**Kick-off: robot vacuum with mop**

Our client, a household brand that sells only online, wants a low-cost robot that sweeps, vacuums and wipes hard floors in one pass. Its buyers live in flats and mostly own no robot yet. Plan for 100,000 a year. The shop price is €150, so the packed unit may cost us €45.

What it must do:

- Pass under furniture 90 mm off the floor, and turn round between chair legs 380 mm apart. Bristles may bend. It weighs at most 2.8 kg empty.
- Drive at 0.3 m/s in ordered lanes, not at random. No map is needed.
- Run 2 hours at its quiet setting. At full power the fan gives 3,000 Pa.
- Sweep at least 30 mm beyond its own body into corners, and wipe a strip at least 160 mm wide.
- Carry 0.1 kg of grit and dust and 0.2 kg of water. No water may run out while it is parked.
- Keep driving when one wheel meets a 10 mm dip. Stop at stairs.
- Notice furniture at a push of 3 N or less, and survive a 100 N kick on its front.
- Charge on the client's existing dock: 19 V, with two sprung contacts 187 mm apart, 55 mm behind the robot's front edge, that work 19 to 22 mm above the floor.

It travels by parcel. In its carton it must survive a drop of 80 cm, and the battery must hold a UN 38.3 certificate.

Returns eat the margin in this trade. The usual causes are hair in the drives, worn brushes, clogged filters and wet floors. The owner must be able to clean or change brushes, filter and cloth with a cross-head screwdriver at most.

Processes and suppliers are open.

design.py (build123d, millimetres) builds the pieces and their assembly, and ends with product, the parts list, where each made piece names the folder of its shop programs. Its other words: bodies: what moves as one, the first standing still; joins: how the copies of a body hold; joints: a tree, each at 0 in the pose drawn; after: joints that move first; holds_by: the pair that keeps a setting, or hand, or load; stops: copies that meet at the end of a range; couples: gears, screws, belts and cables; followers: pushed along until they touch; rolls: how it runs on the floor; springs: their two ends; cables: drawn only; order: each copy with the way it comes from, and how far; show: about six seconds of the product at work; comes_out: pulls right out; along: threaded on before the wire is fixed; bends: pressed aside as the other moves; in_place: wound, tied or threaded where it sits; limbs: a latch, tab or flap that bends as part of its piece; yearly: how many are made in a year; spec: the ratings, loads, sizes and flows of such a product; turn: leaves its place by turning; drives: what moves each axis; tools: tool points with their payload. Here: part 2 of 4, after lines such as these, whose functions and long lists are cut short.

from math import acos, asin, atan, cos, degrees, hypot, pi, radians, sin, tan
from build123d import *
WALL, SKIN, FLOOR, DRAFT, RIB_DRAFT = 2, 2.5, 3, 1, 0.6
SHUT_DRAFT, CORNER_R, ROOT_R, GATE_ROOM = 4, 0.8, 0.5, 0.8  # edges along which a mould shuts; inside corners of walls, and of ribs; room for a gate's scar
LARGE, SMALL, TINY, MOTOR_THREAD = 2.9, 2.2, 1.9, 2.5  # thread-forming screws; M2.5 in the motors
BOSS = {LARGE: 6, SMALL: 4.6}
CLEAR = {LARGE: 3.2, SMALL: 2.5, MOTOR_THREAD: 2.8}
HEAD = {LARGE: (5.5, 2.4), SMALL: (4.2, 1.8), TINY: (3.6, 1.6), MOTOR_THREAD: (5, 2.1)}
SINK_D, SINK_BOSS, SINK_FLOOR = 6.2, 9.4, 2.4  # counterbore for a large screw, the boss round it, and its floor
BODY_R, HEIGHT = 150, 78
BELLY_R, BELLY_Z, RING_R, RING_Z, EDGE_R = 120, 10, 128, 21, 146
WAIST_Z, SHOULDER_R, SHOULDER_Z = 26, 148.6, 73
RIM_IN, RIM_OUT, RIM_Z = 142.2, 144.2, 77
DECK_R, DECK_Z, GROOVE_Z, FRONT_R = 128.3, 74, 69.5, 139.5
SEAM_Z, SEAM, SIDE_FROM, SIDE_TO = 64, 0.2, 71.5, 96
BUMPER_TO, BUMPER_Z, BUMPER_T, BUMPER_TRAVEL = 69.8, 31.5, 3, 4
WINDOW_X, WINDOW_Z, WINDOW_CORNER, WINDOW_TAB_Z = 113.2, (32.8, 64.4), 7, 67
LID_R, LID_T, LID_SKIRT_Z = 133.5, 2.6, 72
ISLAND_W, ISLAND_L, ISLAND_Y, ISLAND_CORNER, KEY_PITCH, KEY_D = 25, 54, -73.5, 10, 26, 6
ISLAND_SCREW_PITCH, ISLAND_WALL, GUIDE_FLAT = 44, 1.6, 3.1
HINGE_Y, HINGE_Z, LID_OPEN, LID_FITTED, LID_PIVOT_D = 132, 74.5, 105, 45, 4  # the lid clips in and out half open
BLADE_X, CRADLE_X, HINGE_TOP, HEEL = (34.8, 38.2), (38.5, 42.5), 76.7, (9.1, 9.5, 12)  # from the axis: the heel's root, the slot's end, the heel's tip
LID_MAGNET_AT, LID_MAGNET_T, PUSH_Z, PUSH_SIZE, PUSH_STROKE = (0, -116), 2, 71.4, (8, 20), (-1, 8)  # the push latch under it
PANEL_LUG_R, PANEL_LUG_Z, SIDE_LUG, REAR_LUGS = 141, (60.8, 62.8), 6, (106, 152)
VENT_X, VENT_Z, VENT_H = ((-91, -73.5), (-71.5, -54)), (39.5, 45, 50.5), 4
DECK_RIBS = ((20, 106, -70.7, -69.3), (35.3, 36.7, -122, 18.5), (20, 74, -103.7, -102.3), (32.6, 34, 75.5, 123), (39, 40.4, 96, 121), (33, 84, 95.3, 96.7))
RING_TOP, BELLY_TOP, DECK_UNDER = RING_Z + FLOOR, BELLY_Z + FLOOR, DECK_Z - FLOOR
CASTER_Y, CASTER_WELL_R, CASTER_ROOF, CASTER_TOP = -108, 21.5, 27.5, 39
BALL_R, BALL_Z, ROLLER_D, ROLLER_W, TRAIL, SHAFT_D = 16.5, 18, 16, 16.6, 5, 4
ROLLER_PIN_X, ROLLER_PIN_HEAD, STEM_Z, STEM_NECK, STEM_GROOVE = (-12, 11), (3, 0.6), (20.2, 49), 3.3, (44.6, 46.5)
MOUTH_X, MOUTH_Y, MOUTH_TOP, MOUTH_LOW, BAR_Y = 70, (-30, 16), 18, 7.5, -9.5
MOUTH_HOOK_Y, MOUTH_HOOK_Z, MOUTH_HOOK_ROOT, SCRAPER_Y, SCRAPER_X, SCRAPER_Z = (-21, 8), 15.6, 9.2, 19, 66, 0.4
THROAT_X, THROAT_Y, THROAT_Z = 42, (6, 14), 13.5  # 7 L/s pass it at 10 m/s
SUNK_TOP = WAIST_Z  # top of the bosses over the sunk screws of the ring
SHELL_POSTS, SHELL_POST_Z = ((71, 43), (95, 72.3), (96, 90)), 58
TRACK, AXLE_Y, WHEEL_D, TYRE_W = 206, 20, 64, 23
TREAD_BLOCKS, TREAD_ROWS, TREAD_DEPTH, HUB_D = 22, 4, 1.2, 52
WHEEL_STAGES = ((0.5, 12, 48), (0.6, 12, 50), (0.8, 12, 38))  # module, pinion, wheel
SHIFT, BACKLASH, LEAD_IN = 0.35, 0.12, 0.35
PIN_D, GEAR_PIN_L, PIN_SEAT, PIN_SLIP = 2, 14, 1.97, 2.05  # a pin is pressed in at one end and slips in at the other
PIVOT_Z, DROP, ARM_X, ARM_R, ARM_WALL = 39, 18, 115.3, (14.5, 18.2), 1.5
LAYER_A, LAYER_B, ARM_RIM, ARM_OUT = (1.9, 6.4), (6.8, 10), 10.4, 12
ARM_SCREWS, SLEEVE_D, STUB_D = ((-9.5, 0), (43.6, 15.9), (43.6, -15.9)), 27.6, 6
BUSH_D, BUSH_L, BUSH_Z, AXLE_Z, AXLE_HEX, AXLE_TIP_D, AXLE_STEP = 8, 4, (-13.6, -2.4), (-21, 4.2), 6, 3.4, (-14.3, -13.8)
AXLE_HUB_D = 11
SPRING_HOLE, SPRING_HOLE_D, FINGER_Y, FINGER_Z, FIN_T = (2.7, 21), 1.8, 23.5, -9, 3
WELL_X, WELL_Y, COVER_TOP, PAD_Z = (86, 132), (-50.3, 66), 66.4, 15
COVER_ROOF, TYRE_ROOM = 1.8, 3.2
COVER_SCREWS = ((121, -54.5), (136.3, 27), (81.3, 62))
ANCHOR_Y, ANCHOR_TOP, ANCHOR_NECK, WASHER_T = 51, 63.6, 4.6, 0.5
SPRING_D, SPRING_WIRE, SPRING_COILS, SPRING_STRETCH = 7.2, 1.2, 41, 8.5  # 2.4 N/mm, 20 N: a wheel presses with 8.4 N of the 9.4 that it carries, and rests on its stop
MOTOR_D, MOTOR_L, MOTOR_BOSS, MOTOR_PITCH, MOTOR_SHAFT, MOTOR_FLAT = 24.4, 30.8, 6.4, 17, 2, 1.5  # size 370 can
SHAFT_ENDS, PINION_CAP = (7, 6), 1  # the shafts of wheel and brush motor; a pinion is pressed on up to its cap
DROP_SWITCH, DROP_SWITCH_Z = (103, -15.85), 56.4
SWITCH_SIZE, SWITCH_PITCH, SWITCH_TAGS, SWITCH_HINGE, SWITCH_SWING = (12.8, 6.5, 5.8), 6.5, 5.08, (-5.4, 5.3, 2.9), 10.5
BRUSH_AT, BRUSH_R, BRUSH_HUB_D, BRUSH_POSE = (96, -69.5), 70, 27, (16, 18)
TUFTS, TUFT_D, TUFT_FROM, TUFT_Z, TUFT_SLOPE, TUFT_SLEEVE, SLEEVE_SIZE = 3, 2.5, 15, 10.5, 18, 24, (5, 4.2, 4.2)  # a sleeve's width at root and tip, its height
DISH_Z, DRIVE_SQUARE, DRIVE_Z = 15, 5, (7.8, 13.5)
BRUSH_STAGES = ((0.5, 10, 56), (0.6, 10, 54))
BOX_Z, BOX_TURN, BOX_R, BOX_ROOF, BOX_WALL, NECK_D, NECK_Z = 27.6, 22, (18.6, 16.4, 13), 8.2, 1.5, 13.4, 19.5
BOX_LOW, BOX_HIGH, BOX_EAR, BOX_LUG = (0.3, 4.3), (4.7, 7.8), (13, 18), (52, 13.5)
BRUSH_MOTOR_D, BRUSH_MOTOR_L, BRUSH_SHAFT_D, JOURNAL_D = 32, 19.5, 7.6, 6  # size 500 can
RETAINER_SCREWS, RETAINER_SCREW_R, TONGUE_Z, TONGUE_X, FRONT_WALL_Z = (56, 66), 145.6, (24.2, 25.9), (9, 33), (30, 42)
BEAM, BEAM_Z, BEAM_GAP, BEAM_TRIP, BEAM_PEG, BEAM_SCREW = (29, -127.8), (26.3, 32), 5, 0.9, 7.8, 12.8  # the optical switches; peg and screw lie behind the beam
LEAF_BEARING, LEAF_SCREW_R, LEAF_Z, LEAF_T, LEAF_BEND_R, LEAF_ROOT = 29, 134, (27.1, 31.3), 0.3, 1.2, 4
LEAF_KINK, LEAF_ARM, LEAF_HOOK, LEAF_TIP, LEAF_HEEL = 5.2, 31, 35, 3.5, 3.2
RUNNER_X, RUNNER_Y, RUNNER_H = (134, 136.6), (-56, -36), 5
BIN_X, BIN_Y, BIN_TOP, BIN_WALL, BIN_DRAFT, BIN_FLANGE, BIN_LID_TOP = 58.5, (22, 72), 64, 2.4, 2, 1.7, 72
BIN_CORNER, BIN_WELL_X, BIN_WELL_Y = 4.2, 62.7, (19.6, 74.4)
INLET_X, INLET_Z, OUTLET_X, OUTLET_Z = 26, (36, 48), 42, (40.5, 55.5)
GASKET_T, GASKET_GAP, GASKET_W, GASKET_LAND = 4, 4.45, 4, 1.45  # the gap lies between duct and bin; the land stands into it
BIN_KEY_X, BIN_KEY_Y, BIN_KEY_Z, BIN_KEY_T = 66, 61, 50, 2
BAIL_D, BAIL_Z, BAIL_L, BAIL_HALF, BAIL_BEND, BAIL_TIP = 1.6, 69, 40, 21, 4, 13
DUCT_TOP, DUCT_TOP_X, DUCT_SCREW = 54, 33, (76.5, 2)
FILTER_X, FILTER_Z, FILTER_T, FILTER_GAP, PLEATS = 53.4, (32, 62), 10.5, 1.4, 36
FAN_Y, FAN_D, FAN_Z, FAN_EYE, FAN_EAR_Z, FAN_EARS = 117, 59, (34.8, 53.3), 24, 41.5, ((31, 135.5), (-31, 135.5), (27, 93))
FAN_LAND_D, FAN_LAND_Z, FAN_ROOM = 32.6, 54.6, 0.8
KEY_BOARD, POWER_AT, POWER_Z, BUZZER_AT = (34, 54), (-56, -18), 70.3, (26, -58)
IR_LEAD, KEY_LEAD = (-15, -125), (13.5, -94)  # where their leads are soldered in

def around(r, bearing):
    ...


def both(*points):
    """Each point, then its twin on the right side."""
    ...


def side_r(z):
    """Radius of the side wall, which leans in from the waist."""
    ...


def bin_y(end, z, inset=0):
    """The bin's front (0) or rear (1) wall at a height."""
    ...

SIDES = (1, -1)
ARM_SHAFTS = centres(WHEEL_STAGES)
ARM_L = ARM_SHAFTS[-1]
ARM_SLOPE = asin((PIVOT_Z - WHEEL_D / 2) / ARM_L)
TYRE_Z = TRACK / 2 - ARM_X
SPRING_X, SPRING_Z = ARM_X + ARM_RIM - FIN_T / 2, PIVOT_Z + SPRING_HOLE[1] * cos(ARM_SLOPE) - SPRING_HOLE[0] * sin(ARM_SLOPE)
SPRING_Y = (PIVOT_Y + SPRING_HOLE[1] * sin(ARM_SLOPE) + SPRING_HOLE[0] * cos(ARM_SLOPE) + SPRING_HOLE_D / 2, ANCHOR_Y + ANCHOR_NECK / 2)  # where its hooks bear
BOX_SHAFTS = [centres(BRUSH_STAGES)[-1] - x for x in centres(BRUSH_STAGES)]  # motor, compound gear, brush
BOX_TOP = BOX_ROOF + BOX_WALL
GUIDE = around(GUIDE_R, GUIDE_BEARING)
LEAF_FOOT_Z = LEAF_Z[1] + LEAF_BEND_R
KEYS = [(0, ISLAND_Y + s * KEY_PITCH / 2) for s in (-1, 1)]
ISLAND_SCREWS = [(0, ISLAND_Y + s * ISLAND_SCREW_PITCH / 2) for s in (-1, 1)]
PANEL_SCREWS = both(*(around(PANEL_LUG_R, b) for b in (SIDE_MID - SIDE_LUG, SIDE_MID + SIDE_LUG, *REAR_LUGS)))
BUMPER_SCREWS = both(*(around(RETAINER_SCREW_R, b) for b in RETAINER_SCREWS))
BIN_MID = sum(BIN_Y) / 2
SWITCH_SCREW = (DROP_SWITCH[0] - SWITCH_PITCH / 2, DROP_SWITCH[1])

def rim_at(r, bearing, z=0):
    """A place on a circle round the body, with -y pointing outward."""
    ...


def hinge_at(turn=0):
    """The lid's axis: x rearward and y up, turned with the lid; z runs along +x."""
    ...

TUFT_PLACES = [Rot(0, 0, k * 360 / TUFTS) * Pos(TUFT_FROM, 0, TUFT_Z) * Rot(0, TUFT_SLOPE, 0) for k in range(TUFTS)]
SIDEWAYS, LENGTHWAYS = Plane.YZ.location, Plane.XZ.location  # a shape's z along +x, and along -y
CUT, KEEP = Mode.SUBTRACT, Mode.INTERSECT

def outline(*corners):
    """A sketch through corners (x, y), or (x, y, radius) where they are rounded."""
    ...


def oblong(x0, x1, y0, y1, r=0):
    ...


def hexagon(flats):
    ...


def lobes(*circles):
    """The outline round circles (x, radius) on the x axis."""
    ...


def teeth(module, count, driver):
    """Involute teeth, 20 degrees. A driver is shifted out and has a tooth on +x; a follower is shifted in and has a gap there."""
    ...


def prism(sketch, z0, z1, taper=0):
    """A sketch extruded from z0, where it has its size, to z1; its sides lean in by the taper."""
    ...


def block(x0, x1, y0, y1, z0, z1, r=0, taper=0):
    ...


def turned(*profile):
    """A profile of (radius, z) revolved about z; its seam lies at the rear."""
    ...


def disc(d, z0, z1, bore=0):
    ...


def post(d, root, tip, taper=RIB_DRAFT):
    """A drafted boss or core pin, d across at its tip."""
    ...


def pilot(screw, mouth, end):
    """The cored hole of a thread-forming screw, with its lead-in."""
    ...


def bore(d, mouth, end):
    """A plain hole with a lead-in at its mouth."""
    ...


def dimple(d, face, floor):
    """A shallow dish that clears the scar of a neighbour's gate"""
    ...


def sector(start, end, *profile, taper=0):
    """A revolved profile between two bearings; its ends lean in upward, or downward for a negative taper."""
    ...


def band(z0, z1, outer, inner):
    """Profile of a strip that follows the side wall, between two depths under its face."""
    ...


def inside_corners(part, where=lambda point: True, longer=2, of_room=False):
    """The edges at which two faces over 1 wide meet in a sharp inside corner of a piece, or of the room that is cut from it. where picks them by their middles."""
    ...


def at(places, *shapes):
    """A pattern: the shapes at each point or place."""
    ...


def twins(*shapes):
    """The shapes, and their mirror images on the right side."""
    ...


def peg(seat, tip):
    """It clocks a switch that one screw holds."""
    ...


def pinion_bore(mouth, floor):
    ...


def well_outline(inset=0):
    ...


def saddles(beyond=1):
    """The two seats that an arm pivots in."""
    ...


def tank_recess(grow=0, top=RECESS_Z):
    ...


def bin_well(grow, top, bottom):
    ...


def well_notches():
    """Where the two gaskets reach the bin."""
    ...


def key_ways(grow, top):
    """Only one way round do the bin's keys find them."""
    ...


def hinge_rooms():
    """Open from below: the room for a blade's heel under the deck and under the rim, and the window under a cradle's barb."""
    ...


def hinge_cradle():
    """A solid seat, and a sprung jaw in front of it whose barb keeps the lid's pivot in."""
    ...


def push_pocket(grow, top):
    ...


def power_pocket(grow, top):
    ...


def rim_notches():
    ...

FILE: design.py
def make_upper_shell():
    under, foot = GROOVE_Z - FLOOR, side_r(SEAM_Z)
    rim = [(FRONT_R - 1, GROOVE_Z), (RIM_IN - 0.2, GROOVE_Z), (RIM_IN, RIM_Z), (RIM_OUT, RIM_Z), (SHOULDER_R, SHOULDER_Z), (foot, SEAM_Z), (foot - SKIN, SEAM_Z), (146.2, 72),
           (144.1, 74), (143.9, under)]
    with BuildPart() as shell:
        add(turned((0, DECK_Z), (DECK_R, DECK_Z), (DECK_R + 1, GROOVE_Z), (FRONT_R - 0.2, GROOVE_Z), (FRONT_R - 0.2, under), (DECK_R - 1.1, under),
                   (DECK_R - 2.1, DECK_UNDER), (0, DECK_UNDER)))
        add(sector(-64, 64, (FRONT_R - 2.2, under + 1), (FRONT_R - 0.25, under + 1), (FRONT_R - 0.2, under), (FRONT_R - 0.05, 58), (FRONT_R - 1.9, 58),
                   taper=-SHUT_DRAFT))  # skirt behind the bumper
        finger = sector(4, 7, (FRONT_R - 1.9, 58), (FRONT_R - 0.05, 58), (FRONT_R - 0.35, SUNK_TOP + 0.1), (FRONT_R - 1.55, SUNK_TOP + 0.1), taper=-RIB_DRAFT)
        add(twins(finger))  # they keep the bumper from tipping back
        add(sector(SIDE_FROM, 360 - SIDE_FROM, *rim, (FRONT_R - 1, under), taper=RIB_DRAFT))
        webs = ((SIDE_FROM + 0.2, SIDE_FROM + 0.8), (SIDE_TO - 1.1, SIDE_TO + 1.1), *((b - 0.3, b + 0.3) for b in (120, 144, 168)))
        add(twins(*(sector(*ends, (143, under + 0.5), (147.8, under + 0.5), (147.6, 72.5), (143.5, 75.5), taper=-RIB_DRAFT) for ends in webs)))  # across the hollow rim
        add(twins(*(block(*rib, DECK_UNDER - 4, DECK_UNDER + 1, taper=-RIB_DRAFT) for rib in DECK_RIBS)))
        add(rim_notches() + twins(rim_at(foot, SIDE_TO) * block(-0.35, 0.35, -2, 0.6, SEAM_Z + 0.01, SHOULDER_Z)), mode=CUT)
        add([bin_well(WALL, DECK_UNDER + 1, BELLY_TOP + 0.5), *key_ways(1.6, DECK_UNDER + 1), push_pocket(1.6, DECK_UNDER + 1), power_pocket(1.6, DECK_UNDER + 1)])
        add([bin_well(0, DECK_Z + 1, 0), *key_ways(0, HEIGHT), push_pocket(0, HEIGHT), Pos(LID_MAGNET_AT) * disc(PUSH_SIZE[0] + 0.2, 60, HEIGHT), power_pocket(0, HEIGHT),
             Pos(*POWER_AT) * block(-6.85, 6.85, -4.25, 4.25, 60, HEIGHT)], mode=CUT)
        add([*well_notches(), *hinge_rooms(), *twins(block(BLADE_X[0] - 0.45, CRADLE_X[0] + 0.1, HINGE_Y - HEEL[1], HINGE_Y + 4.2, 66, DECK_Z, taper=RIB_DRAFT))], mode=CUT)
        add(twins(*hinge_cradle()))
        add(Pos(KEY_LEAD) * block(-2, 2, -7, 7, DECK_UNDER - 1, DECK_UNDER + 1.7, 1.5), mode=CUT)  # room for the solder joints of the keys' lead
        screw_top = SUNK_TOP + 0.1
        add(at(both(GUIDE), post(6.4, under + 1, screw_top), block(-6.2, 6.2, -0.6, 0.6, screw_top, under + 1, taper=-RIB_DRAFT)))  # their ribs hold the bumper down
        add([*at(both(*SHELL_POSTS[:2]), post(BOSS[LARGE], DECK_UNDER + 1, SHELL_POST_Z)), *at(both(SHELL_POSTS[2]), post(BOSS[LARGE], under + 1, SHELL_POST_Z)),
             *at(PANEL_SCREWS, post(BOSS[SMALL], under + 1, PANEL_LUG_Z[1]))])
        add([*at(both(GUIDE), pilot(LARGE, screw_top, screw_top + 10.5), post(3.8, HEIGHT, screw_top + 10)), *at(both(*SHELL_POSTS[:2]), pilot(LARGE, SHELL_POST_Z, DECK_UNDER)),
             *at(both(SHELL_POSTS[2]), pilot(LARGE, SHELL_POST_Z, under)), *at(PANEL_SCREWS, pilot(SMALL, PANEL_LUG_Z[1], under + 1.5)),
             *at(ISLAND_SCREWS, disc(BOSS[SMALL] + 0.4, 60, HEIGHT)), *at(KEYS, disc(9.4, 60, HEIGHT))], mode=CUT)
        add(at([BUZZER_AT], *at([(0, 0), *(around(5, 60 * k) for k in range(6))], disc(2.6, 60, HEIGHT))), mode=CUT)  # sound holes
    return shell.part


def panel_lugs(bearings):
    """Lugs under a panel's top edge, and their holes"""
    places = [rim_at(PANEL_LUG_R, b) for b in bearings]
    return at(places, prism(outline((-3.2, -6), (3.2, -6), (3.2, 2.9, 2.8), (-3.2, 2.9, 2.8)), *PANEL_LUG_Z)), at(places, disc(CLEAR[SMALL], 60, SEAM_Z))


def panel_inside():
    """It leans more than a panel's inner face, and runs out in it at the lugs."""
    top = sum(PANEL_LUG_Z) / 2
    return turned((0, WAIST_Z), (BODY_R - SKIN + 1.2, WAIST_Z), (side_r(top) - SKIN + 0.1, top), (0, top))


def panel_ends(bearing):
    """A rebate behind each end of a panel"""
    return twins(panel_inside() & rim_at(BODY_R, bearing) * block(-2, 2, -5, 10, WAIST_Z, SEAM_Z, taper=RIB_DRAFT))


def make_side_panel():
    lugs, holes = panel_lugs((-SIDE_LUG, SIDE_LUG))
    half = (SIDE_TO - SIDE_FROM) / 2
    with BuildPart() as panel:
        add(sector(-half, half, *band(WAIST_Z, SEAM_Z - SEAM, 0, SKIN), taper=RIB_DRAFT))
        add(lugs)
        add(holes + panel_ends(half), mode=CUT)
    return panel.part


def vents():
    return [block(*x, 100, 160, z - VENT_H / 2, z + VENT_H / 2) for x in VENT_X for z in VENT_Z]


def blower_room():
    """The room in which the blower floats on its grommets"""
    r, top = FAN_D / 2 + FAN_ROOM, FAN_Z[1]
    return Pos(0, FAN_Y) * turned((0, WAIST_Z), (r + (top - WAIST_Z) * tan(radians(RIB_DRAFT)), WAIST_Z), (r, top), (r - 1, top + 4), (0, top + 4))


def make_rear_panel():
    lugs, holes = panel_lugs([s * b for b in REAR_LUGS for s in SIDES])
    with BuildPart() as panel:
        add(sector(SIDE_TO + 0.1, 359.9 - SIDE_TO, *band(WAIST_Z, SEAM_Z - SEAM, 0, SKIN), taper=RIB_DRAFT))
        add(lugs)
        add([*holes, tank_recess(), *panel_ends(SIDE_TO + 0.1), blower_room()], mode=CUT)
        add(vents(), mode=CUT)
    return panel.part


def island_outline(gap=0):
    return oblong(-ISLAND_W / 2 - gap, ISLAND_W / 2 + gap, ISLAND_Y - ISLAND_L / 2 - gap, ISLAND_Y + ISLAND_L / 2 + gap, ISLAND_CORNER + gap)


def blade_profile():
    """A hinge blade runs on under the lid as a rib. When the lid is open, its heel bears under the deck."""
    heel = [tuple(Vector(-reach, DECK_UNDER - HINGE_Z - deep).rotate(Axis.Z, LID_OPEN))[:2] for reach, deep in ((HEEL[0], 0), (HEEL[2], 0), (HEEL[2], 2.2))]
    rib, top = DECK_Z + 0.3 - HINGE_Z, HINGE_TOP - HINGE_Z
    side = outline((-32, top), (-30, rib), (-HEEL[0], rib), (-7.5, -4.6), *heel, (8.3, -6, 2), (4, -1.5), (2.4, top, 1.5))
    return hinge_at() * prism(side, 0, BODY_R)


def make_lid():
    under, r, end = HEIGHT - LID_T, LID_PIVOT_D / 2, CRADLE_X[1] - 0.2
    with BuildPart() as lid:
        add(turned((0, HEIGHT), (LID_R - 0.6, HEIGHT), (LID_R - 0.1, HEIGHT - 0.5), (LID_R, LID_SKIRT_Z), (LID_R - 1.8, LID_SKIRT_Z), (LID_R - 1.9, under), (0, under)))
        blade = blade_profile() & block(*BLADE_X, 0, BODY_R, HINGE_TOP, 60, taper=RIB_DRAFT)
        add(twins(blade, hinge_at() * turned((0, BLADE_X[1] - 1), (r, BLADE_X[1] - 1), (r, end - LEAD_IN), (r - LEAD_IN, end), (0, end))))
        add(Pos(LID_MAGNET_AT) * disc(8.6, DECK_Z + 0.1, under + 1))  # seat of the catch's magnet
        add([prism(island_outline(0.4), 70, 80), Pos(LID_MAGNET_AT) * post(6.1, 70, DECK_Z + LID_MAGNET_T + 0.1)], mode=CUT)
    return lid.part


def make_button_island():
    with BuildPart() as island:
        add(prism(island_outline(), DECK_Z, HEIGHT, DRAFT))
        chamfer(island.faces().sort_by(Axis.Z)[-1].edges(), 0.5)
        add(prism(island_outline(-ISLAND_WALL), DECK_Z, HEIGHT - ISLAND_WALL, DRAFT), mode=CUT)
        add(at(ISLAND_SCREWS, post(BOSS[SMALL], HEIGHT - 1, DECK_UNDER)))
        add(at(ISLAND_SCREWS, pilot(SMALL, DECK_UNDER, HEIGHT - 1)) + at(KEYS, disc(KEY_D + 0.06, DECK_Z, HEIGHT + 1)), mode=CUT)
    return island.part


def make_light_guide():
    seat = HEIGHT - ISLAND_WALL
    with BuildPart() as guide:
        add(disc(KEY_D, seat, HEIGHT))
        add([disc(KEY_D + 1, seat - 1, seat), post(2.4, seat, DECK_UNDER + 1)])  # flange, and the stem over the LED
        add(block(GUIDE_FLAT, KEY_D, -KEY_D, KEY_D, seat - 1, seat), mode=CUT)  # flat for the gate
    return guide.part


# ---------------------------------------------------------------- bumper
def window_prism(grow):
    return LENGTHWAYS * block(-WINDOW_X - grow, WINDOW_X + grow, WINDOW_Z[0] - min(grow, 1), WINDOW_Z[1] + grow, 85, 170, WINDOW_CORNER + min(grow, 0), RIB_DRAFT)


def make_bumper():
    foot, t = side_r(BUMPER_Z), BUMPER_T - 0.05
    with BuildPart() as bumper:
        add(sector(-BUMPER_TO, BUMPER_TO, (foot - BUMPER_T / 2, BUMPER_Z), (foot - 0.3, BUMPER_Z + 0.04), (foot, BUMPER_Z + 0.3), (SHOULDER_R, SHOULDER_Z), (RIM_OUT, RIM_Z),
                   (RIM_IN, RIM_Z - 0.1), (RIM_IN, RIM_Z - 2.1), (RIM_OUT - 0.8, RIM_Z - 2.15), (side_r(72) - t, 72), (foot - t, BUMPER_Z + 0.04)))
        add(window_prism(0), mode=CUT)
        inside = turned((0, 0), *band(0, HEIGHT, 1, 2)[1:3], (0, HEIGHT))
        add([inside & LENGTHWAYS * block(x - 2.7, x + 2.7, BUMPER_Z, BUMPER_Z + 7, -y + 10, -y - 2.7, taper=RIB_DRAFT) for x, y in BUMPER_SCREWS])
        add(at(BUMPER_SCREWS, pilot(SMALL, BUMPER_Z, BUMPER_Z + 8)), mode=CUT)
    return bumper.part


def make_infrared_window():
    with BuildPart() as window:
        add(turned(*band(20, 75, 0.1, BUMPER_T + 0.4)) & window_prism(-0.2))
        tab = LENGTHWAYS * block(-7, 7, WINDOW_Z[1], WINDOW_TAB_Z, 143, 170, taper=RIB_DRAFT)
        add(turned(*band(20, 75, BUMPER_T, BUMPER_T + 1.5)) & (window_prism(2.5) + tab))  # bonded flange, with a tab for the gate
    return window.part


def retainer_tabs(z0, z1, taper=0):
    return at([rim_at(RETAINER_SCREW_R, s * b) for b in RETAINER_SCREWS for s in SIDES], prism(outline((-2.8, -2.3), (2.8, -2.3), (2.8, 2.8, 2.5), (-2.8, 2.8, 2.5)), z0, z1, taper))

def make_bumper_retainer():
    (gx, gy), (x0, x1), slot, edge = GUIDE, TONGUE_X, SINK_BOSS / 2 + 0.25, BEAM[1] - BEAM_TRIP
    with BuildPart() as retainer:
        add(sector(-BUMPER_TO, BUMPER_TO, (EDGE_R, RING_Z), (BODY_R, WAIST_Z), (side_r(31), 31), (149.4, BUMPER_Z - SEAM), (147.7, BUMPER_Z - SEAM), (147.65, 26.8),
                   (144.3, TONGUE_Z[0]), (144.3, RING_Z)))
        reach = disc(2 * EDGE_R + 3, 0, 40)
        tongue = outline((x0, -150), (x1, -150), (x1, edge, 1), (BEAM[0] - 4, edge, 1), (BEAM[0] - 9, -135.5, 3), (x0, -135.5, 1))
        add(twins(block(gx - 7.9, gx + 7.9, -150, gy + 7.9, *TONGUE_Z, 7) & reach, prism(tongue, *TONGUE_Z) & reach,
                  block(BEAM[0] - 0.75, BEAM[0] + 0.75, edge - 7.3, edge, TONGUE_Z[0], BEAM_Z[1], taper=RIB_DRAFT)))  # guide tongues, and the vanes that cut the beams
        add(twins(block(*RUNNER_X, *RUNNER_Y, TONGUE_Z[0], TONGUE_Z[0] + RUNNER_H, 1, RIB_DRAFT)))  # runners 100 behind the front, so that a high hit can't cock it
        add(twins(Pos(gx, gy - 0.22) * Rot(0, 0, -90) * prism(lobes((0, slot), (BUMPER_TRAVEL - 0.44, slot)), 20, 30)), mode=CUT)  # its ends stop the bumper
        add(sector(-2, 2, (148.9, BUMPER_Z), (147, BUMPER_Z), (147, BUMPER_Z - 1.9), taper=-DRAFT), mode=CUT)  # room for the scar of the bumper's gate
        add(retainer_tabs(BUMPER_Z - WALL, 20, -SHUT_DRAFT), mode=CUT)
        add(retainer_tabs(BUMPER_Z - WALL, BUMPER_Z))
        add(at(BUMPER_SCREWS, disc(CLEAR[SMALL], 28, 35)), mode=CUT)
    return retainer.part


LEAF_OFFSET = FRONT_R + 0.2 - LEAF_SCREW_R  # from the screw to the inner face of the root
LEAF_KNEE = Vector(-LEAF_ROOT - 2, -LEAF_OFFSET)
LEAF_TOUCH = LEAF_KNEE - Vector(cos(radians(LEAF_KINK)), sin(radians(LEAF_KINK))) * LEAF_ARM


def make_left_bumper_leaf():
    """Origin under its screw, at the foot's underside"""
    t, r, kink, hook = LEAF_T, LEAF_BEND_R, radians(LEAF_KINK), radians(LEAF_KINK - LEAF_HOOK)
    a, b = LEAF_KNEE, LEAF_TOUCH
    c = b + Vector(-cos(hook), -sin(hook)) * LEAF_TIP
    out = lambda p, u, v: tuple(p + Vector(sin((u + v) / 2), -cos((u + v) / 2)) * (t / cos((u - v) / 2)))[:2]
    start = Vector(LEAF_ROOT, -LEAF_OFFSET)
    strip = outline(tuple(start)[:2], (a.X, a.Y, r + t), (b.X, b.Y, r), (c.X, c.Y), out(c, hook, hook), (*out(b, kink, hook), r + t), (*out(a, 0, kink), r), out(start, 0, 0))
    with BuildPart() as leaf:
        add(prism(strip, LEAF_Z[0] - LEAF_FOOT_Z, -r))
        add(SIDEWAYS * prism(outline((-LEAF_OFFSET - t, -r - 1), (-LEAF_OFFSET, -r - 1), (-LEAF_OFFSET, 0, r), (LEAF_HEEL, 0), (LEAF_HEEL, t), (-LEAF_OFFSET - t, t, r + t)),
                             -LEAF_ROOT, LEAF_ROOT))
        add(disc(CLEAR[SMALL], -1, 1), mode=CUT)
    return leaf.part


def make_right_bumper_leaf():
    return mirror(make_left_bumper_leaf(), Plane.YZ)


# ---------------------------------------------------------------- wheel modules
def arm_outline(inset=0):
    return lobes((0, ARM_R[0] - inset), (ARM_SHAFTS[2], ARM_R[1] - inset), (ARM_L, ARM_R[1] - inset))


def make_left_wheel_case():
    """The gearbox that is the suspension arm"""
    end, gear_pins = WELL_X[0] - ARM_X, [(x, 0) for x in ARM_SHAFTS[1:3]]
    thrust = end + WALL + 0.3
    with BuildPart() as case:
        add(prism(arm_outline(), ARM_RIM, 0, DRAFT))
        add(prism(arm_outline(ARM_WALL), ARM_RIM, ARM_WALL, RIB_DRAFT), mode=CUT)
        sleeve = turned((MOTOR_D / 2 + 0.1, 0, CORNER_R), (0, 0), (0, 1), (ARM_R[1], 1), (ARM_R[1], 0), (SLEEVE_D / 2 + 0.32, 0, CORNER_R), (SLEEVE_D / 2, end), (MOTOR_D / 2 + 0.4, end))
        add(sleeve & prism(arm_outline(), ARM_RIM, end, DRAFT))  # motor sleeve, the inner pivot
        add([Pos(ARM_L, 0) * post(11, 1, BUSH_Z[0] + 0.2), *at(gear_pins, disc(5, 1, LAYER_A[0] - 0.15), post(5, 1, ARM_OUT - GEAR_PIN_L - 1.2)),
             *at(ARM_SCREWS, post(BOSS[SMALL] - 0.2, 1, ARM_RIM))])
        fillet(inside_corners(case.part, lambda p: p.Z > 1 and abs(p.X - ARM_SCREWS[0][0]) > 1 or p.X > ARM_SHAFTS[2] - 5), CORNER_R)
        horn = SIDEWAYS * prism(outline((13.4, ARM_RIM), (FINGER_Y, ARM_RIM), (FINGER_Y - 0.25, FINGER_Z), (16, FINGER_Z), (15.8, thrust), (13.4, thrust)), -2, 2)
        add(horn & block(-1.3, 1.3, 0, 30, ARM_RIM, end, taper=RIB_DRAFT))  # horn, switch finger and thrust rib in one
        add(prism(outline((-7, 11.8), (0, 13.6), (9, 14.6), (5, 18), (5, 24, 1.5), (-1.3, 24, 1)), ARM_RIM - FIN_T, ARM_RIM))  # the spring hooks into this fin
        seat, low, high, sunk = BUSH_D / 2 - 0.025, BUSH_Z[1], BUSH_Z[0] + BUSH_L, LAYER_A[0] - GATE_ROOM
        add(Pos(ARM_L, 0) * dimple(AXLE_HUB_D, ARM_WALL, sunk), mode=CUT)
        add([Pos(ARM_L, 0) * turned((0, sunk), (seat + 0.3, sunk), (seat, low + 2.9), (seat, low), (2.8, low), (2.7, (low + high) / 2), (2.8, high), (seat, high),
                                    (seat, high - 2.9), (seat + 0.3, BUSH_Z[0]), (0, BUSH_Z[0])),
             disc(MOTOR_BOSS + 0.1, -1, 2), *at([(0, s * MOTOR_PITCH / 2) for s in SIDES], disc(CLEAR[MOTOR_THREAD], -1, 2)), *at(ARM_SCREWS, pilot(SMALL, ARM_RIM, ARM_WALL + 0.5)),
             *at(gear_pins, bore(PIN_SEAT, LAYER_A[0] - 0.15, ARM_OUT - GEAR_PIN_L)), Pos(SPRING_HOLE) * disc(SPRING_HOLE_D, 0, 12)], mode=CUT)
    return case.part


def make_right_wheel_case():
    return mirror(make_left_wheel_case(), Plane.XZ)


def make_wheel_case_lid():
    shoulder, end, gear_pins = WELL_X[1] - WALL - 0.35 - ARM_X, WELL_X[1] + 0.6 - ARM_X, [(x, 0) for x in ARM_SHAFTS[1:3]]
    with BuildPart() as lid:
        add(prism(arm_outline(ARM_WALL + 0.1), ARM_RIM - 0.8, ARM_RIM))
        add([prism(arm_outline(ARM_WALL + 1.05), 0, ARM_RIM), *at(ARM_SCREWS[1:], disc(BOSS[SMALL] + 0.4, 0, ARM_RIM))], mode=CUT)  # the lip laps into the case
        add([prism(arm_outline(), ARM_RIM, ARM_OUT), *at(gear_pins, disc(5, LAYER_B[1] + 0.15, ARM_OUT + 1.2))])
        add(turned((0, ARM_RIM + 1), (4.6, ARM_RIM + 1), (4.5, shoulder), (STUB_D / 2, shoulder), (STUB_D / 2, end - 0.4), (STUB_D / 2 - 0.4, end), (0, end)))  # the outer pivot
        add([turned((0, 10), (3, 10), (2.9, shoulder - 1.6), (1.5, shoulder - 1.6), (1.45, end - 1.5), (0, end - 1.5)), *at(ARM_SCREWS, disc(CLEAR[SMALL], ARM_RIM, 13)),
             *at(gear_pins, bore(PIN_SLIP, LAYER_B[1] + 0.15, ARM_OUT + 0.1))], mode=CUT)
    return lid.part


def make_wheel_pinion():
    m, count, _ = WHEEL_STAGES[0]
    with BuildPart() as pinion:
        add(prism(teeth(m, count, True), LAYER_A[0], SHAFT_ENDS[0] + PINION_CAP))
        add(pinion_bore(LAYER_A[0], SHAFT_ENDS[0]), mode=CUT)
    return pinion.part


def compound_gear(stage, next_stage, wheel_z, pinion_z):
    """A wheel with a thin web and the next stage's pinion"""
    (m, _, count), (next_m, next_count, _) = stage, next_stage
    mid, rim, hub = sum(wheel_z) / 2, m * (count - 7.5), next_m * (next_count + 3.2)
    with BuildPart() as gear:
        add(prism(teeth(m, count, False), *wheel_z))
        add([disc(rim, mid + s * 0.9, mid + s * 3, hub) for s in SIDES], mode=CUT)
        add(prism(teeth(next_m, next_count, True), *pinion_z))
        add([bore(PIN_D + 0.1, end, mid) for end in (min(*wheel_z, *pinion_z), max(*wheel_z, *pinion_z))], mode=CUT)
    return gear.part


def make_first_gear():
    return compound_gear(*WHEEL_STAGES[:2], LAYER_A, (LAYER_A[1], LAYER_B[1]))


def make_second_gear():
    return compound_gear(*WHEEL_STAGES[1:], LAYER_B, (LAYER_A[0], LAYER_B[0]))


def make_axle_gear():
    (m, _, count), mid, top = WHEEL_STAGES[2], sum(LAYER_A) / 2, LAYER_A[1]
    with BuildPart() as gear:
        add(prism(teeth(m, count, False), *LAYER_A))
        add([disc(m * (count - 7.5), mid + s, mid + s * 3, AXLE_HUB_D) for s in SIDES], mode=CUT)
        add([bore(SHAFT_D - 0.1, AXLE_Z[1], 0), prism(hexagon(AXLE_HEX - 0.06), AXLE_Z[1], 10), turned((0, top), (3.8, top), (2.8, top - 1), (0, top - 1))], mode=CUT)
    return gear.part


def axle_shank():
    """Its tip is so much thinner than the journal that the knurl on it passes through the bushes."""
    r, thin, (tip, head) = SHAFT_D / 2 - 0.02, AXLE_TIP_D / 2, AXLE_Z
    return (0, tip), (thin - 0.4, tip), (thin, tip + 0.4), (thin, AXLE_STEP[0]), (r, AXLE_STEP[1]), (r, head)


def make_wheel_axle():
    head = AXLE_Z[1]
    with BuildPart() as axle:
        add(turned(*axle_shank(), (0, head)))
        add(prism(hexagon(AXLE_HEX), head, head + 2.4))
    return axle.part


def make_wheel_hub():
    r, inner, outer = HUB_D / 2, TYRE_Z - TYRE_W / 2, TYRE_Z + TYRE_W / 2
    web, boss, seat = inner + 2, BUSH_Z[0] - 0.3, AXLE_TIP_D / 2 - 0.02
    with BuildPart() as hub:
        add(turned((0, inner), (r - 0.25, inner), (r, outer), (r - 1.6, outer), (r - 2.05, web), (8, web), (7.8, boss + 6), (6.4, boss + 6), (6.2, web), (4.3, web), (4.2, boss),
                   (seat + 0.5, boss), (seat, boss - 0.5), (seat, AXLE_Z[0]), (0, AXLE_Z[0])))  # the collar is a labyrinth; the bore's floor stops the press
        add(at([Rot(0, 0, 45 * k) for k in range(8)], block(7.2, r - 1.2, -0.7, 0.7, web - 1, web + 9, taper=RIB_DRAFT)))
        fillet(inside_corners(hub.part, lambda p: hypot(p.X, p.Y) > AXLE_TIP_D), CORNER_R)
    return hub.part


def make_tyre():
    r, inner, step = WHEEL_D / 2, TYRE_Z - TYRE_W / 2, 360 / TREAD_BLOCKS
    row, root = TYRE_W / TREAD_ROWS, WHEEL_D / 2 - TREAD_DEPTH
    half = 0.29 * radians(step) * r
    with BuildPart() as tyre:
        add(turned((HUB_D / 2 - 0.25, inner), (root, inner), (root, inner + TYRE_W), (HUB_D / 2, inner + TYRE_W)))
        for k in range(TREAD_ROWS):
            tread = prism(outline((root - 0.5, -half - 0.5), (r - 0.1, -half), (r, 0), (r - 0.1, half), (root - 0.5, half + 0.5)), inner + k * row, inner + (k + 1) * row)
            add(at([Rot(0, 0, step * (j + k / 2)) for j in range(TREAD_BLOCKS)], tread))
    return tyre.part


def lead_notch():
    return block(WELL_X[0] - 1, WELL_X[0] + 5, -9, -3, DROP_SWITCH_Z, COVER_TOP + 1, taper=-SHUT_DRAFT)


def tyre_blister(grow):
    """The roof's arch over the tyre."""
    half = TYRE_W / 2 + 2.2 + grow
    return Pos(TRACK / 2, AXLE_Y, WHEEL_D / 2) * SIDEWAYS * Rot(0, 0, 180) * disc(WHEEL_D + 2 * (TYRE_ROOM + grow), -half, half) & block(0, BODY_R, *WELL_Y, COVER_TOP - COVER_ROOF - 0.5 + grow / 2, HEIGHT)


def make_left_wheel_cover():
    """Upper half of the wheel housing"""
    roof, seat, stop_z = COVER_TOP - COVER_ROOF, DROP_SWITCH_Z + SWITCH_SIZE[2], 3.8
    stop_r = ARM_R[1] - (ARM_RIM - stop_z) * tan(radians(DRAFT))
    stop_y = AXLE_Y + stop_r * sin(ARM_SLOPE)
    with BuildPart() as cover:
        add([prism(well_outline(-0.8), PIVOT_Z, COVER_TOP, RIB_DRAFT), tyre_blister(COVER_ROOF)])
        add([block(x - 3.4, x + 3.4, y - 3.4, y + 3.4, PIVOT_Z, PIVOT_Z + WALL, 3) for x, y in COVER_SCREWS])
        add([block(x - 3, x + 3, y - 3, y + 3, PIVOT_Z, PIVOT_Z + WALL).moved(Location(way)) for (x, y), way in zip(COVER_SCREWS, ((0, 3), (-3, 0), (3, 0)))])
        add([prism(well_outline(WALL), PIVOT_Z, roof, RIB_DRAFT), tyre_blister(0), *saddles(), lead_notch()], mode=CUT)
        add(Pos(SPRING_X, ANCHOR_Y) * Rot(0, 0, -90) * prism(lobes((0, 4.2), (10, 4.2)), roof - 1, HEIGHT), mode=CUT)  # the spring is hooked on through this window
        add(at(COVER_SCREWS, post(BOSS[LARGE] - 0.4, PIVOT_Z + 1, SUNK_TOP + 0.1)))
        add([*at([DROP_SWITCH], *twins(Pos(SWITCH_PITCH / 2, 0) * post(BOSS[SMALL], roof + 1, seat)), Pos(SWITCH_PITCH / 2, 0) * peg(seat, seat - 3)),
             block(ARM_X + stop_z - 1.3, ARM_X + stop_z, stop_y, stop_y + 9, WHEEL_D / 2 + stop_r * cos(ARM_SLOPE), roof + 1, taper=-RIB_DRAFT)])  # the arm's upper stop
        add([*at(COVER_SCREWS, pilot(LARGE, SUNK_TOP + 0.1, PIVOT_Z)), Pos(SWITCH_SCREW) * pilot(TINY, seat, COVER_TOP)], mode=CUT)
    return cover.part


def make_right_wheel_cover():
    return mirror(make_left_wheel_cover(), Plane.YZ)


def make_suspension_spring():
    with BuildPart() as spring:
        add(disc(SPRING_D, 0, SPRING_Y[1] - SPRING_Y[0], SPRING_D - 2 * SPRING_WIRE))
    return spring.part


# ---------------------------------------------------------------- caster
def roller_slot(grow):
    return block(-ROLLER_W / 2 - 0.3 - grow, ROLLER_W / 2 + 0.3 + grow, TRAIL - ROLLER_D / 2 - 0.8 - grow, BALL_R + 4, ROLLER_D + 1.4 + grow, -1, 1 + grow, -RIB_DRAFT)


def roller_pin_hole():
    return Pos(0, TRAIL, ROLLER_D / 2) * SIDEWAYS * (disc(PIN_D - 0.05, -20, 20) + disc(ROLLER_PIN_HEAD[0] + 0.2, ROLLER_PIN_X[1], 20))


def ball(r, top):
    """A half ball that runs on upward as a drafted cylinder."""
    with BuildPart() as form:
        with Locations((0, 0, BALL_Z)):
            Sphere(r, arc_size2=0, align=None, rotation=(0, 0, 90))
        add(turned((0, BALL_Z), (r, BALL_Z), (r + (0.15 if r < BALL_R else -0.15), top), (0, top)))
    return form.part


def make_caster_swivel():
    top, roof = CASTER_ROOF - 0.5, STEM_Z[0]
    with BuildPart() as swivel:
        add(ball(BALL_R, top - 1))
        add(ball(BALL_R - 1.8, top) - [roller_slot(1.8), block(-20, 20, TRAIL - 6, 20, 0, ROLLER_D / 2 + 3)], mode=CUT)
        add(post(8, roof - 2, top))
        add(roller_slot(0), mode=CUT)
        fillet(inside_corners(swivel.part), ROOT_R)
        add([bore(SHAFT_D - 0.1, top, roof), roller_pin_hole()], mode=CUT)  # the bore's floor stops the press
    return swivel.part


def make_caster_roller():
    r, half = ROLLER_D / 2, ROLLER_W / 2
    with BuildPart() as roller:
        with BuildSketch(Plane.XZ):
            with BuildLine():
                ThreePointArc((r - 1.1, -half), (r, 0), (r - 1.1, half))
                Polyline((r - 1.1, half), (r - 2.5, half), (r - 2.6, 1), (2.6, 1), (2.5, half), (1.08, half), (1.08, -half), (2.5, -half), (2.6, -1), (r - 2.6, -1),
                         (r - 2.5, -half), (r - 1.1, -half))
            make_face()
        revolve(axis=Axis.Z)
    return roller.part


def make_roller_pin():
    r, (tip, head), (rim, high) = PIN_D / 2, ROLLER_PIN_X, ROLLER_PIN_HEAD
    with BuildPart() as pin:  # knurled under its head
        add(turned((0, tip), (r - 0.2, tip), (r, tip + 0.2), (r, head), (rim / 2, head), (rim / 2, head + high), (0, head + high)))
    return pin.part


def stem_profile():
    r, (tip, top) = SHAFT_D / 2, STEM_Z
    return (0, tip), (r - 0.4, tip), (r, tip + 0.4), (r, top - 1.2), (r - 0.7, top), (0, top)


def make_caster_stem():
    with BuildPart() as stem:  # its foot is knurled
        add(turned(*stem_profile()))
        add(disc(2 * SHAFT_D, *STEM_GROOVE, STEM_NECK), mode=CUT)
    return stem.part


# ---------------------------------------------------------------- side brush drives
def box_outline(inset=0):
    return lobes(*((x, r - inset) for x, r in zip(BOX_SHAFTS[::-1], BOX_R)))


BOX_EARS = [(BOX_EAR[0], s * BOX_EAR[1]) for s in SIDES]
BOX_LUGS = [(BOX_LUG[0], s * BOX_LUG[1]) for s in SIDES]


def make_brush_case():
    motor, middle, _ = BOX_SHAFTS
    with BuildPart() as case:
        add(prism(box_outline(), 0, BOX_TOP, RIB_DRAFT))
        add(prism(outline((motor + 2, -11), (BOX_LUG[0] + 3.6, -BOX_LUG[1] - 6, 3.5), (BOX_LUG[0] + 3.6, BOX_LUG[1] + 6, 3.5), (motor + 2, 11)), 0, WALL))
        add(prism(box_outline(BOX_WALL), 0, BOX_ROOF, RIB_DRAFT), mode=CUT)
        fillet(inside_corners(case.part), CORNER_R)
        add([*at(BOX_EARS, post(BOSS[SMALL], 0, BOX_ROOF - 0.5)), post(JOURNAL_D + 3.2, BOX_ROOF + 1, BOX_TOP + 3), Pos(middle, 0) * disc(5, BOX_HIGH[1] + 0.15, BOX_ROOF + 1)])
        add([post(JOURNAL_D + 0.2, BOX_ROOF - 1, BOX_TOP + 1.6), Pos(middle, 0) * bore(PIN_SLIP, BOX_HIGH[1] + 0.15, 12), Pos(motor, 0) * disc(MOTOR_BOSS + 0.1, 0, 12),
             *at(BOX_EARS, pilot(SMALL, 0, BOX_ROOF - 2)),
             *at([(motor, s * MOTOR_PITCH / 2) for s in SIDES], disc(CLEAR[MOTOR_THREAD], BOX_ROOF - 1, 12)), *at(BOX_LUGS, disc(CLEAR[LARGE], -1, 3))], mode=CUT)
    return case.part


def make_brush_cover():
    neck, seat, middle = NECK_Z - BOX_Z, BOX_TOP - GEAR_PIN_L, [(BOX_SHAFTS[1], 0)]
    with BuildPart() as cover:
        add([prism(box_outline(), -BOX_WALL, 0), *at(BOX_EARS, disc(BOSS[SMALL] + 0.4, -BOX_WALL, 0))])
        add([post(NECK_D, -1, neck), disc(NECK_D, -1, BOX_LOW[0] - 0.15), *at(middle, disc(5, -1, BOX_LOW[0] - 0.15), post(5, -1, seat - 1.2))])
        add([post(BRUSH_SHAFT_D + 0.05, 1, neck), *at(middle, bore(PIN_SEAT, BOX_LOW[0] - 0.15, seat)), *at(BOX_EARS, disc(CLEAR[SMALL], -2, 1))], mode=CUT)
    return cover.part


def make_brush_pinion():
    (m, count, _), mouth, floor = BRUSH_STAGES[0], BOX_ROOF - 0.2, BOX_TOP - SHAFT_ENDS[1]
    with BuildPart() as pinion:
        add(prism(teeth(m, count, True), floor - PINION_CAP, mouth))
        add(pinion_bore(mouth, floor), mode=CUT)
    return pinion.part


def make_brush_compound_gear():
    return compound_gear(*BRUSH_STAGES, BOX_HIGH, (BOX_LOW[0], BOX_HIGH[0]))


def drive_square(gap, z0, z1):
    """The post that drives a brush."""
    return block(*(s * (DRIVE_SQUARE / 2 + gap) for s in (-1, 1, -1, 1)), z0, z1, 0.5, -RIB_DRAFT)


def make_brush_output_gear():
    (m, _, count), mid, (tip, shoulder) = BRUSH_STAGES[1], sum(BOX_LOW) / 2, (z - BOX_Z for z in DRIVE_Z)
    with BuildPart() as gear:
        add(prism(teeth(m, count, False), *BOX_LOW))
        add([disc(m * (count - 7.5), mid + s * 0.9, mid + s * 3, 10) for s in SIDES], mode=CUT)
        add([post(BRUSH_SHAFT_D - 0.3, 1, shoulder), post(JOURNAL_D + 1.4, 1, BOX_ROOF - 0.2), post(JOURNAL_D, 1, BOX_TOP + 1.2)])
        add(drive_square(0, tip, shoulder + 1))
        add([post(3.2, BOX_TOP + 2, shoulder + 2), pilot(SMALL, tip, shoulder + 2.5)], mode=CUT)
    return gear.part


def make_felt_washer():
    with BuildPart() as washer:
        add(disc(NECK_D + 0.2, 0, NECK_Z - DISH_Z - FLOOR, BRUSH_SHAFT_D - 0.1))
    return washer.part


def sleeve_top(r):
    return TUFT_Z + SLEEVE_SIZE[2] / 2 / cos(radians(TUFT_SLOPE)) - (r - TUFT_FROM) * tan(radians(TUFT_SLOPE))


def make_brush_hub():
    r, (seat, top), (root, tip, high) = BRUSH_HUB_D / 2, DRIVE_Z, SLEEVE_SIZE
    end = [tuple((TUFT_PLACES[0] * Pos(TUFT_SLEEVE - TUFT_FROM, 0, s * high / 2)).position)[::2] for s in SIDES]
    with BuildPart() as hub:
        with BuildSketch(Plane.YZ):
            with BuildLine():
                ThreePointArc((0, 4), (6, 4.3), (9, 4.9))
                ThreePointArc((9, 4.9), (12.2, 6.6), (r - 0.1, 9.6))
                Polyline((r - 0.1, 9.6), (r, top), (r - 1.9, top), (r - 2.1, 8.6), (9, 6.9), (5.2, 6.3), (5, top), (0, top), (0, 4))
            make_face()
        revolve(axis=Axis.Z)
        fillet(inside_corners(hub.part), CORNER_R)
        side = turned((r - 1.4, sleeve_top(r) - high), (r - 0.6, sleeve_top(r - 0.6)), *end)
        sleeve = side & prism(outline((r - 3, -root / 2), (TUFT_SLEEVE + 1, -tip / 2), (TUFT_SLEEVE + 1, tip / 2), (r - 3, root / 2)), top, 0, RIB_DRAFT)
        add(at([Rot(0, 0, k * 360 / TUFTS) for k in range(TUFTS)], sleeve))
        fillet(inside_corners(hub.part, lambda p: p.Z < top - 1), ROOT_R)
        add([drive_square(0.08, seat, top + 1), post(HEAD[SMALL][0] + 0.4, 3, seat - 1.8), disc(CLEAR[SMALL], 3, top), *at(TUFT_PLACES, SIDEWAYS * disc(TUFT_D, 0, 12))], mode=CUT)
    return hub.part


def make_bristle_tuft():
    """Along x from its root: a bundle that fans out in three layers."""
    neck, floor = TUFT_SLEEVE - TUFT_FROM + 0.3, TUFT_PLACES[0].inverse()
    with BuildPart() as tuft:
        add(SIDEWAYS * disc(TUFT_D + 0.1, 0, neck + 2))
        for count, lift, reach in ((6, -0.55, BRUSH_R - 12), (9, 0, BRUSH_R - 6), (8, 0.55, BRUSH_R)):
            length, _, rise = (floor * Pos(reach, 0, 0.4)).position
            corners = [(neck + 1, -1.1)]
            for k in range(count):
                y = 2 * (k - (count - 1) / 2)
                corners += [(length - 0.6 * (k % 3), y + s * 0.6) for s in (-1, 1)] + [(neck + 19, (y + 1) * 0.46)] * (k < count - 1)
            with BuildSketch(Plane.XZ):
                with BuildLine():
                    arcs = [TangentArc((neck, lift + t), (length + 0.5, rise + t), tangent=(1, 0)) for t in (-0.4, 0.4)]
                    Line(arcs[0] @ 0, arcs[1] @ 0)
                    Line(arcs[0] @ 1, arcs[1] @ 1)
                make_face()
            add(extrude(amount=10, both=True, mode=Mode.PRIVATE) & prism(outline(*corners, (neck + 1, 1.1)), -2, 10))
    return tuft.part


# ---------------------------------------------------------------- air path
def mouth_hook_width(y):
    return block(0, MOUTH_X + 1.35, y - 4.3, y + 4.3, MOUTH_LOW - 1, 20, taper=SHUT_DRAFT)


def mouth_hook_windows():
    return twins(*(mouth_hook_width(y) & block(MOUTH_X - 0.4, BODY_R, -BODY_R, BODY_R, MOUTH_HOOK_Z + 0.05, 0, taper=-RIB_DRAFT) for y in MOUTH_HOOK_Y))


def mouth_hook_slots():
    """They free the four snap arms from the frame's end walls."""
    x, root = MOUTH_X, MOUTH_HOOK_ROOT
    arm = lambda y: block(x - 1.4, BODY_R, y - 9, y + 9, root, 20, taper=RIB_DRAFT) & mouth_hook_width(y)
    return twins(*(block(x - 3.1, x + 0.8, y - 5.7, y + 5.7, root, MOUTH_TOP, taper=-SHUT_DRAFT) - arm(y) for y in MOUTH_HOOK_Y))


def throat(grow, top):
    """The suction slot, which ramps up to a narrow throat."""
    slot, neck = (MOUTH_X - 1.9, BAR_Y + 1.2), (THROAT_X, THROAT_Y[0])
    rows = [oblong(-x - side * grow, x + side * grow, y - grow, THROAT_Y[1] + grow / 2 - (z - MOUTH_LOW) * tan(radians(RIB_DRAFT))).outer_wire().moved(Location((0, 0, z)))
            for (x, y), side, z in ((slot, 0, MOUTH_LOW + grow), (neck, 1.1, THROAT_Z + grow), ((neck[0] - 0.1, neck[1] + 0.1), 1.1, top))]
    return Solid.make_loft(rows, ruled=True)


def make_mouth_frame():
    (m0, m1), x, top = MOUTH_Y, MOUTH_X - 0.3, MOUTH_TOP - 0.3
    rim = oblong(-x - 5.5, x + 5.5, m0 - 2.6, m1 + 14, 4)
    with BuildPart() as frame:
        with BuildSketch(Plane.XY.offset(BELLY_Z - 0.9)):
            add(rim)
        with BuildSketch(Plane.XY.offset(MOUTH_LOW)):
            add(oblong(-x - 3, x + 3, m0 - 0.4, m1 + 9, 3))
        loft(ruled=True)
        add(prism(rim, BELLY_Z - 0.9, BELLY_Z))
        add(block(-x - 0.15, x + 0.15, m0 + 0.3, m1 - 0.3, BELLY_Z, top, taper=DRAFT))
        add([throat(0, top), block(-x + 1.7, x - 1.7, BAR_Y + 1.3, THROAT_Y[1] - 0.2, top, BELLY_Z + 0.8, taper=DRAFT) - throat(1.9, top + 1),  # the frame is cored out over the ramp
             SIDEWAYS * prism(outline((m0 + 2, MOUTH_LOW), (BAR_Y - 1.2, MOUTH_LOW), (BAR_Y - 1.4, top - 1.8), (m0 + 2.4, top - 1.8)), -x + 1.3,
                              x - 1.3) & block(-x + 1.3, x - 1.3, -40, 0, MOUTH_LOW, top, taper=DRAFT)], mode=CUT)
        fillet(inside_corners(frame.part, longer=5), ROOT_R)
        add(twins(block(26.3, 27.7, BAR_Y, m1 - 1, top, BELLY_Z - 0.5, taper=DRAFT)))  # guard ribs
        hook = outline((x - 0.6, MOUTH_HOOK_Z + 0.05), (MOUTH_X + 0.62, MOUTH_HOOK_Z + 0.05), (MOUTH_X + 0.62, MOUTH_HOOK_Z + 0.5), (x - 0.1, top), (x - 0.6, top))
        add(twins(*(LENGTHWAYS * prism(hook, -y - 4, -y + 4) for y in MOUTH_HOOK_Y)))  # barbs
        add([*mouth_hook_slots(), *mouth_hook_windows(),
             block(-SCRAPER_X - 0.2, SCRAPER_X + 0.2, SCRAPER_Y - 0.1, SCRAPER_Y + 1.4, 0, 12),
             block(-SCRAPER_X - 0.2, SCRAPER_X + 0.2, SCRAPER_Y, SCRAPER_Y + 5.2, BELLY_Z - 1, 12)], mode=CUT)
    return frame.part


SCRAPER_SECTION = [(SCRAPER_Y + y, z) for y, z in ((0, BELLY_Z + 0.15), (5, BELLY_Z + 0.15), (5, BELLY_Z - 1), (1.3, BELLY_Z - 1), (1, SCRAPER_Z), (0.2, SCRAPER_Z))]


def make_scraper():
    with BuildPart() as scraper:
        add(SIDEWAYS * prism(outline(*SCRAPER_SECTION), -SCRAPER_X, SCRAPER_X))
    return scraper.part


def funnel(inset, z0, z1):
    """The inlet duct's hood, whose back is parallel to the bin's front."""
    rows = []
    for z in (z0, z1):
        f = (z - MOUTH_TOP - WALL) / (DUCT_TOP - MOUTH_TOP - WALL)
        half = (1 - f) * (THROAT_X + WALL) + f * DUCT_TOP_X - inset
        rows.append(oblong(-half, half, THROAT_Y[0] - WALL - 0.2 + 0.6 * f + inset, bin_y(0, z) - GASKET_GAP - inset).outer_wire().moved(Location((0, 0, z))))
    return Solid.make_loft(rows, ruled=True)


def air_port(end, inset=0):
    """The window in the bin's front (0) or rear (1) wall, or in the wall that faces it."""
    x, z = ((INLET_X, INLET_Z), (OUTLET_X, OUTLET_Z))[end]
    return block(-x, x, bin_y(end, z[0], inset) - 3.5, bin_y(end, z[0], inset) + 3.5, *z)


def make_inlet_duct():
    m0, m1 = MOUTH_Y
    with BuildPart() as duct:
        add([block(-MOUTH_X - WALL, MOUTH_X + WALL, m0 + 15.5, m1 + WALL, MOUTH_TOP, MOUTH_TOP + WALL),
             block(-DUCT_SCREW[0] - 3.2, DUCT_SCREW[0] + 3.2, DUCT_SCREW[1] - 3.5, DUCT_SCREW[1] + 3.5, MOUTH_TOP, MOUTH_TOP + WALL, 3)])
        add(funnel(0, MOUTH_TOP + 1, DUCT_TOP + 0.5))
        add(funnel(WALL, MOUTH_TOP - 1, DUCT_TOP - 1.5), mode=CUT)
        fillet(inside_corners(duct.part, lambda p: p.Z > MOUTH_TOP + 1.5, 5), CORNER_R)
        add([air_port(0, -GASKET_GAP), *at(both(DUCT_SCREW), disc(CLEAR[SMALL], 0, 30))], mode=CUT)
    return duct.part


def gasket(x, z):
    half = (z[1] - z[0]) / 2
    with BuildPart() as foam:
        add(block(-x - GASKET_W, x + GASKET_W, -half - GASKET_W, half + GASKET_W, 0, GASKET_T, 2))
        add(block(-x, x, -half, half, -1, GASKET_T + 1, 1), mode=CUT)
    return foam.part


def make_inlet_gasket():
    return gasket(INLET_X, INLET_Z)


def make_outlet_gasket():
    return gasket(OUTLET_X, OUTLET_Z)


def bin_outline(grow=0):
    return oblong(-BIN_X - grow, BIN_X + grow, BIN_Y[0] - grow, BIN_Y[1] + grow, BIN_CORNER + grow)


def wall_at(end, z, inset=0):
    """A place on the bin's front or rear wall: y up the wall, z toward the middle of the bin."""
    lean = radians(BIN_DRAFT)
    return Plane((0, bin_y(end, z, inset), z), x_dir=(2 * end - 1, 0, 0), z_dir=(0, (1 - 2 * end) * cos(lean), sin(lean))).location


def gasket_land(end, x, z):
    """A raised face round a port. Its ramp meets the gasket late, so that the bin goes in without dragging it."""
    half, foot, top = x + GASKET_W + 1, z - GASKET_W - 1, BIN_TOP - 1
    section = outline(*((bin_y(end, z, inset), z) for z, inset in ((foot - 4, 0.3), (foot, -GASKET_LAND), (top, -GASKET_LAND), (top, 0.3))))
    return SIDEWAYS * prism(section, -BIN_X, BIN_X) & block(-half, half, 0, BODY_R, foot - 4, top, taper=-DRAFT)


def make_dust_bin():
    floor, rail = BELLY_TOP + BIN_WALL, bin_y(1, FILTER_Z[0], BIN_WALL) - FILTER_GAP - FILTER_T - 0.05
    with BuildPart() as tub:
        add([prism(bin_outline(), BIN_TOP, BELLY_TOP, BIN_DRAFT), prism(bin_outline(BIN_FLANGE), BIN_TOP - WALL, BIN_TOP)])
        add([gasket_land(0, INLET_X, INLET_Z[0]), gasket_land(1, OUTLET_X, OUTLET_Z[0])])
        add(twins(block(BIN_X - 1.5, BIN_KEY_X, BIN_KEY_Y - BIN_KEY_T / 2, BIN_KEY_Y + BIN_KEY_T / 2, BIN_TOP - WALL / 2, BIN_KEY_Z, taper=DRAFT)))  # back to front, they stop it 24 high
        ribs = twins(block(FILTER_X - 5, BIN_X, rail - 1.8, rail, FILTER_Z[0], floor - 1, taper=-RIB_DRAFT),
                     block(FILTER_X - 5, BIN_X, rail - 1.8, rail, FILTER_Z[0], FILTER_Z[1] - 14, taper=RIB_DRAFT),
                     block(FILTER_X + 0.1, BIN_X, rail + 3, rail + 4.5, FILTER_Z[0] + 10, floor - 1, taper=-RIB_DRAFT),
                     block(29.4, 30.6, rail + 1, BIN_Y[1], FILTER_Z[0] - 0.05, floor - 1, taper=-RIB_DRAFT))  # rails and shelf for the filter
        room = block(BIN_WALL - BIN_X, BIN_X - BIN_WALL, BIN_Y[0] + BIN_WALL, BIN_Y[1] - BIN_WALL, BIN_TOP, floor, taper=BIN_DRAFT)
        add(room.fillet(BIN_CORNER - BIN_WALL, [edge for edge in room.edges() if (edge % 0.5).Z]) - ribs, mode=CUT)
        fillet([*inside_corners(tub.part, lambda p: p.Z < BIN_TOP - WALL - 1), *tub.edges().group_by(Axis.Z)[0]], CORNER_R)
        add([air_port(0), air_port(1)], mode=CUT)
    return tub.part


def make_inlet_flap():
    with BuildPart() as flap:  # bonded along its upper edge and drawn shut; the air bends it open at 0.15 kPa
        add(block(-INLET_X - 2.5, INLET_X + 2.5, -9, 19, 0, 0.1, 2))
    return flap.part

def make_bin_gasket():
    with BuildPart() as foam:
        add(prism(bin_outline(0.9), 0, 1.5))
        add(prism(bin_outline(-BIN_WALL), -1, 2), mode=CUT)
    return foam.part


def bail_tray(grow, top):
    """The step that the bail lies in, less the tongue that it is hinged to, and the well for a fingertip."""
    floor, half = BAIL_Z - BAIL_D / 2 - 0.55 - grow, BAIL_HALF - BAIL_BEND - 0.2
    tongue = block(-20, 5 - grow, BIN_MID - half + grow, BIN_MID + half - grow, floor - 1, top, 2, BIN_DRAFT)
    return [block(-BAIL_D - grow, BAIL_L + 3 + grow, BIN_Y[0] - 1, BIN_Y[1] + 1, floor, top, taper=-BIN_DRAFT) - tongue,
            block(BAIL_L - 8 - grow, BAIL_L + 13 + grow, BIN_MID - 12 - grow, BIN_MID + 12 + grow, BIN_LID_TOP - 7.5 - grow, top, 3 + grow, -BIN_DRAFT)]


def bail_holes():
    return [Pos(0, BIN_MID, BAIL_Z) * LENGTHWAYS * disc(BAIL_D + 0.9, s * (BAIL_TIP - 0.8), s * (BAIL_HALF - BAIL_BEND)) for s in SIDES]


CATCH_X, CATCH_Z = BIN_X + BIN_FLANGE + 0.3, BIN_TOP - WALL - 0.05


def catch_strip(*section):
    """A section (x, z), as wide as the lid's two catches."""
    width = SIDEWAYS * prism(outline((BIN_MID - 3.6, 55), (BIN_MID + 3.6, 55), (BIN_MID + 5.3, 80), (BIN_MID - 5.3, 80)), 0, 100)
    return twins(width & LENGTHWAYS * prism(outline(*section), -BIN_Y[1], -BIN_Y[0]))
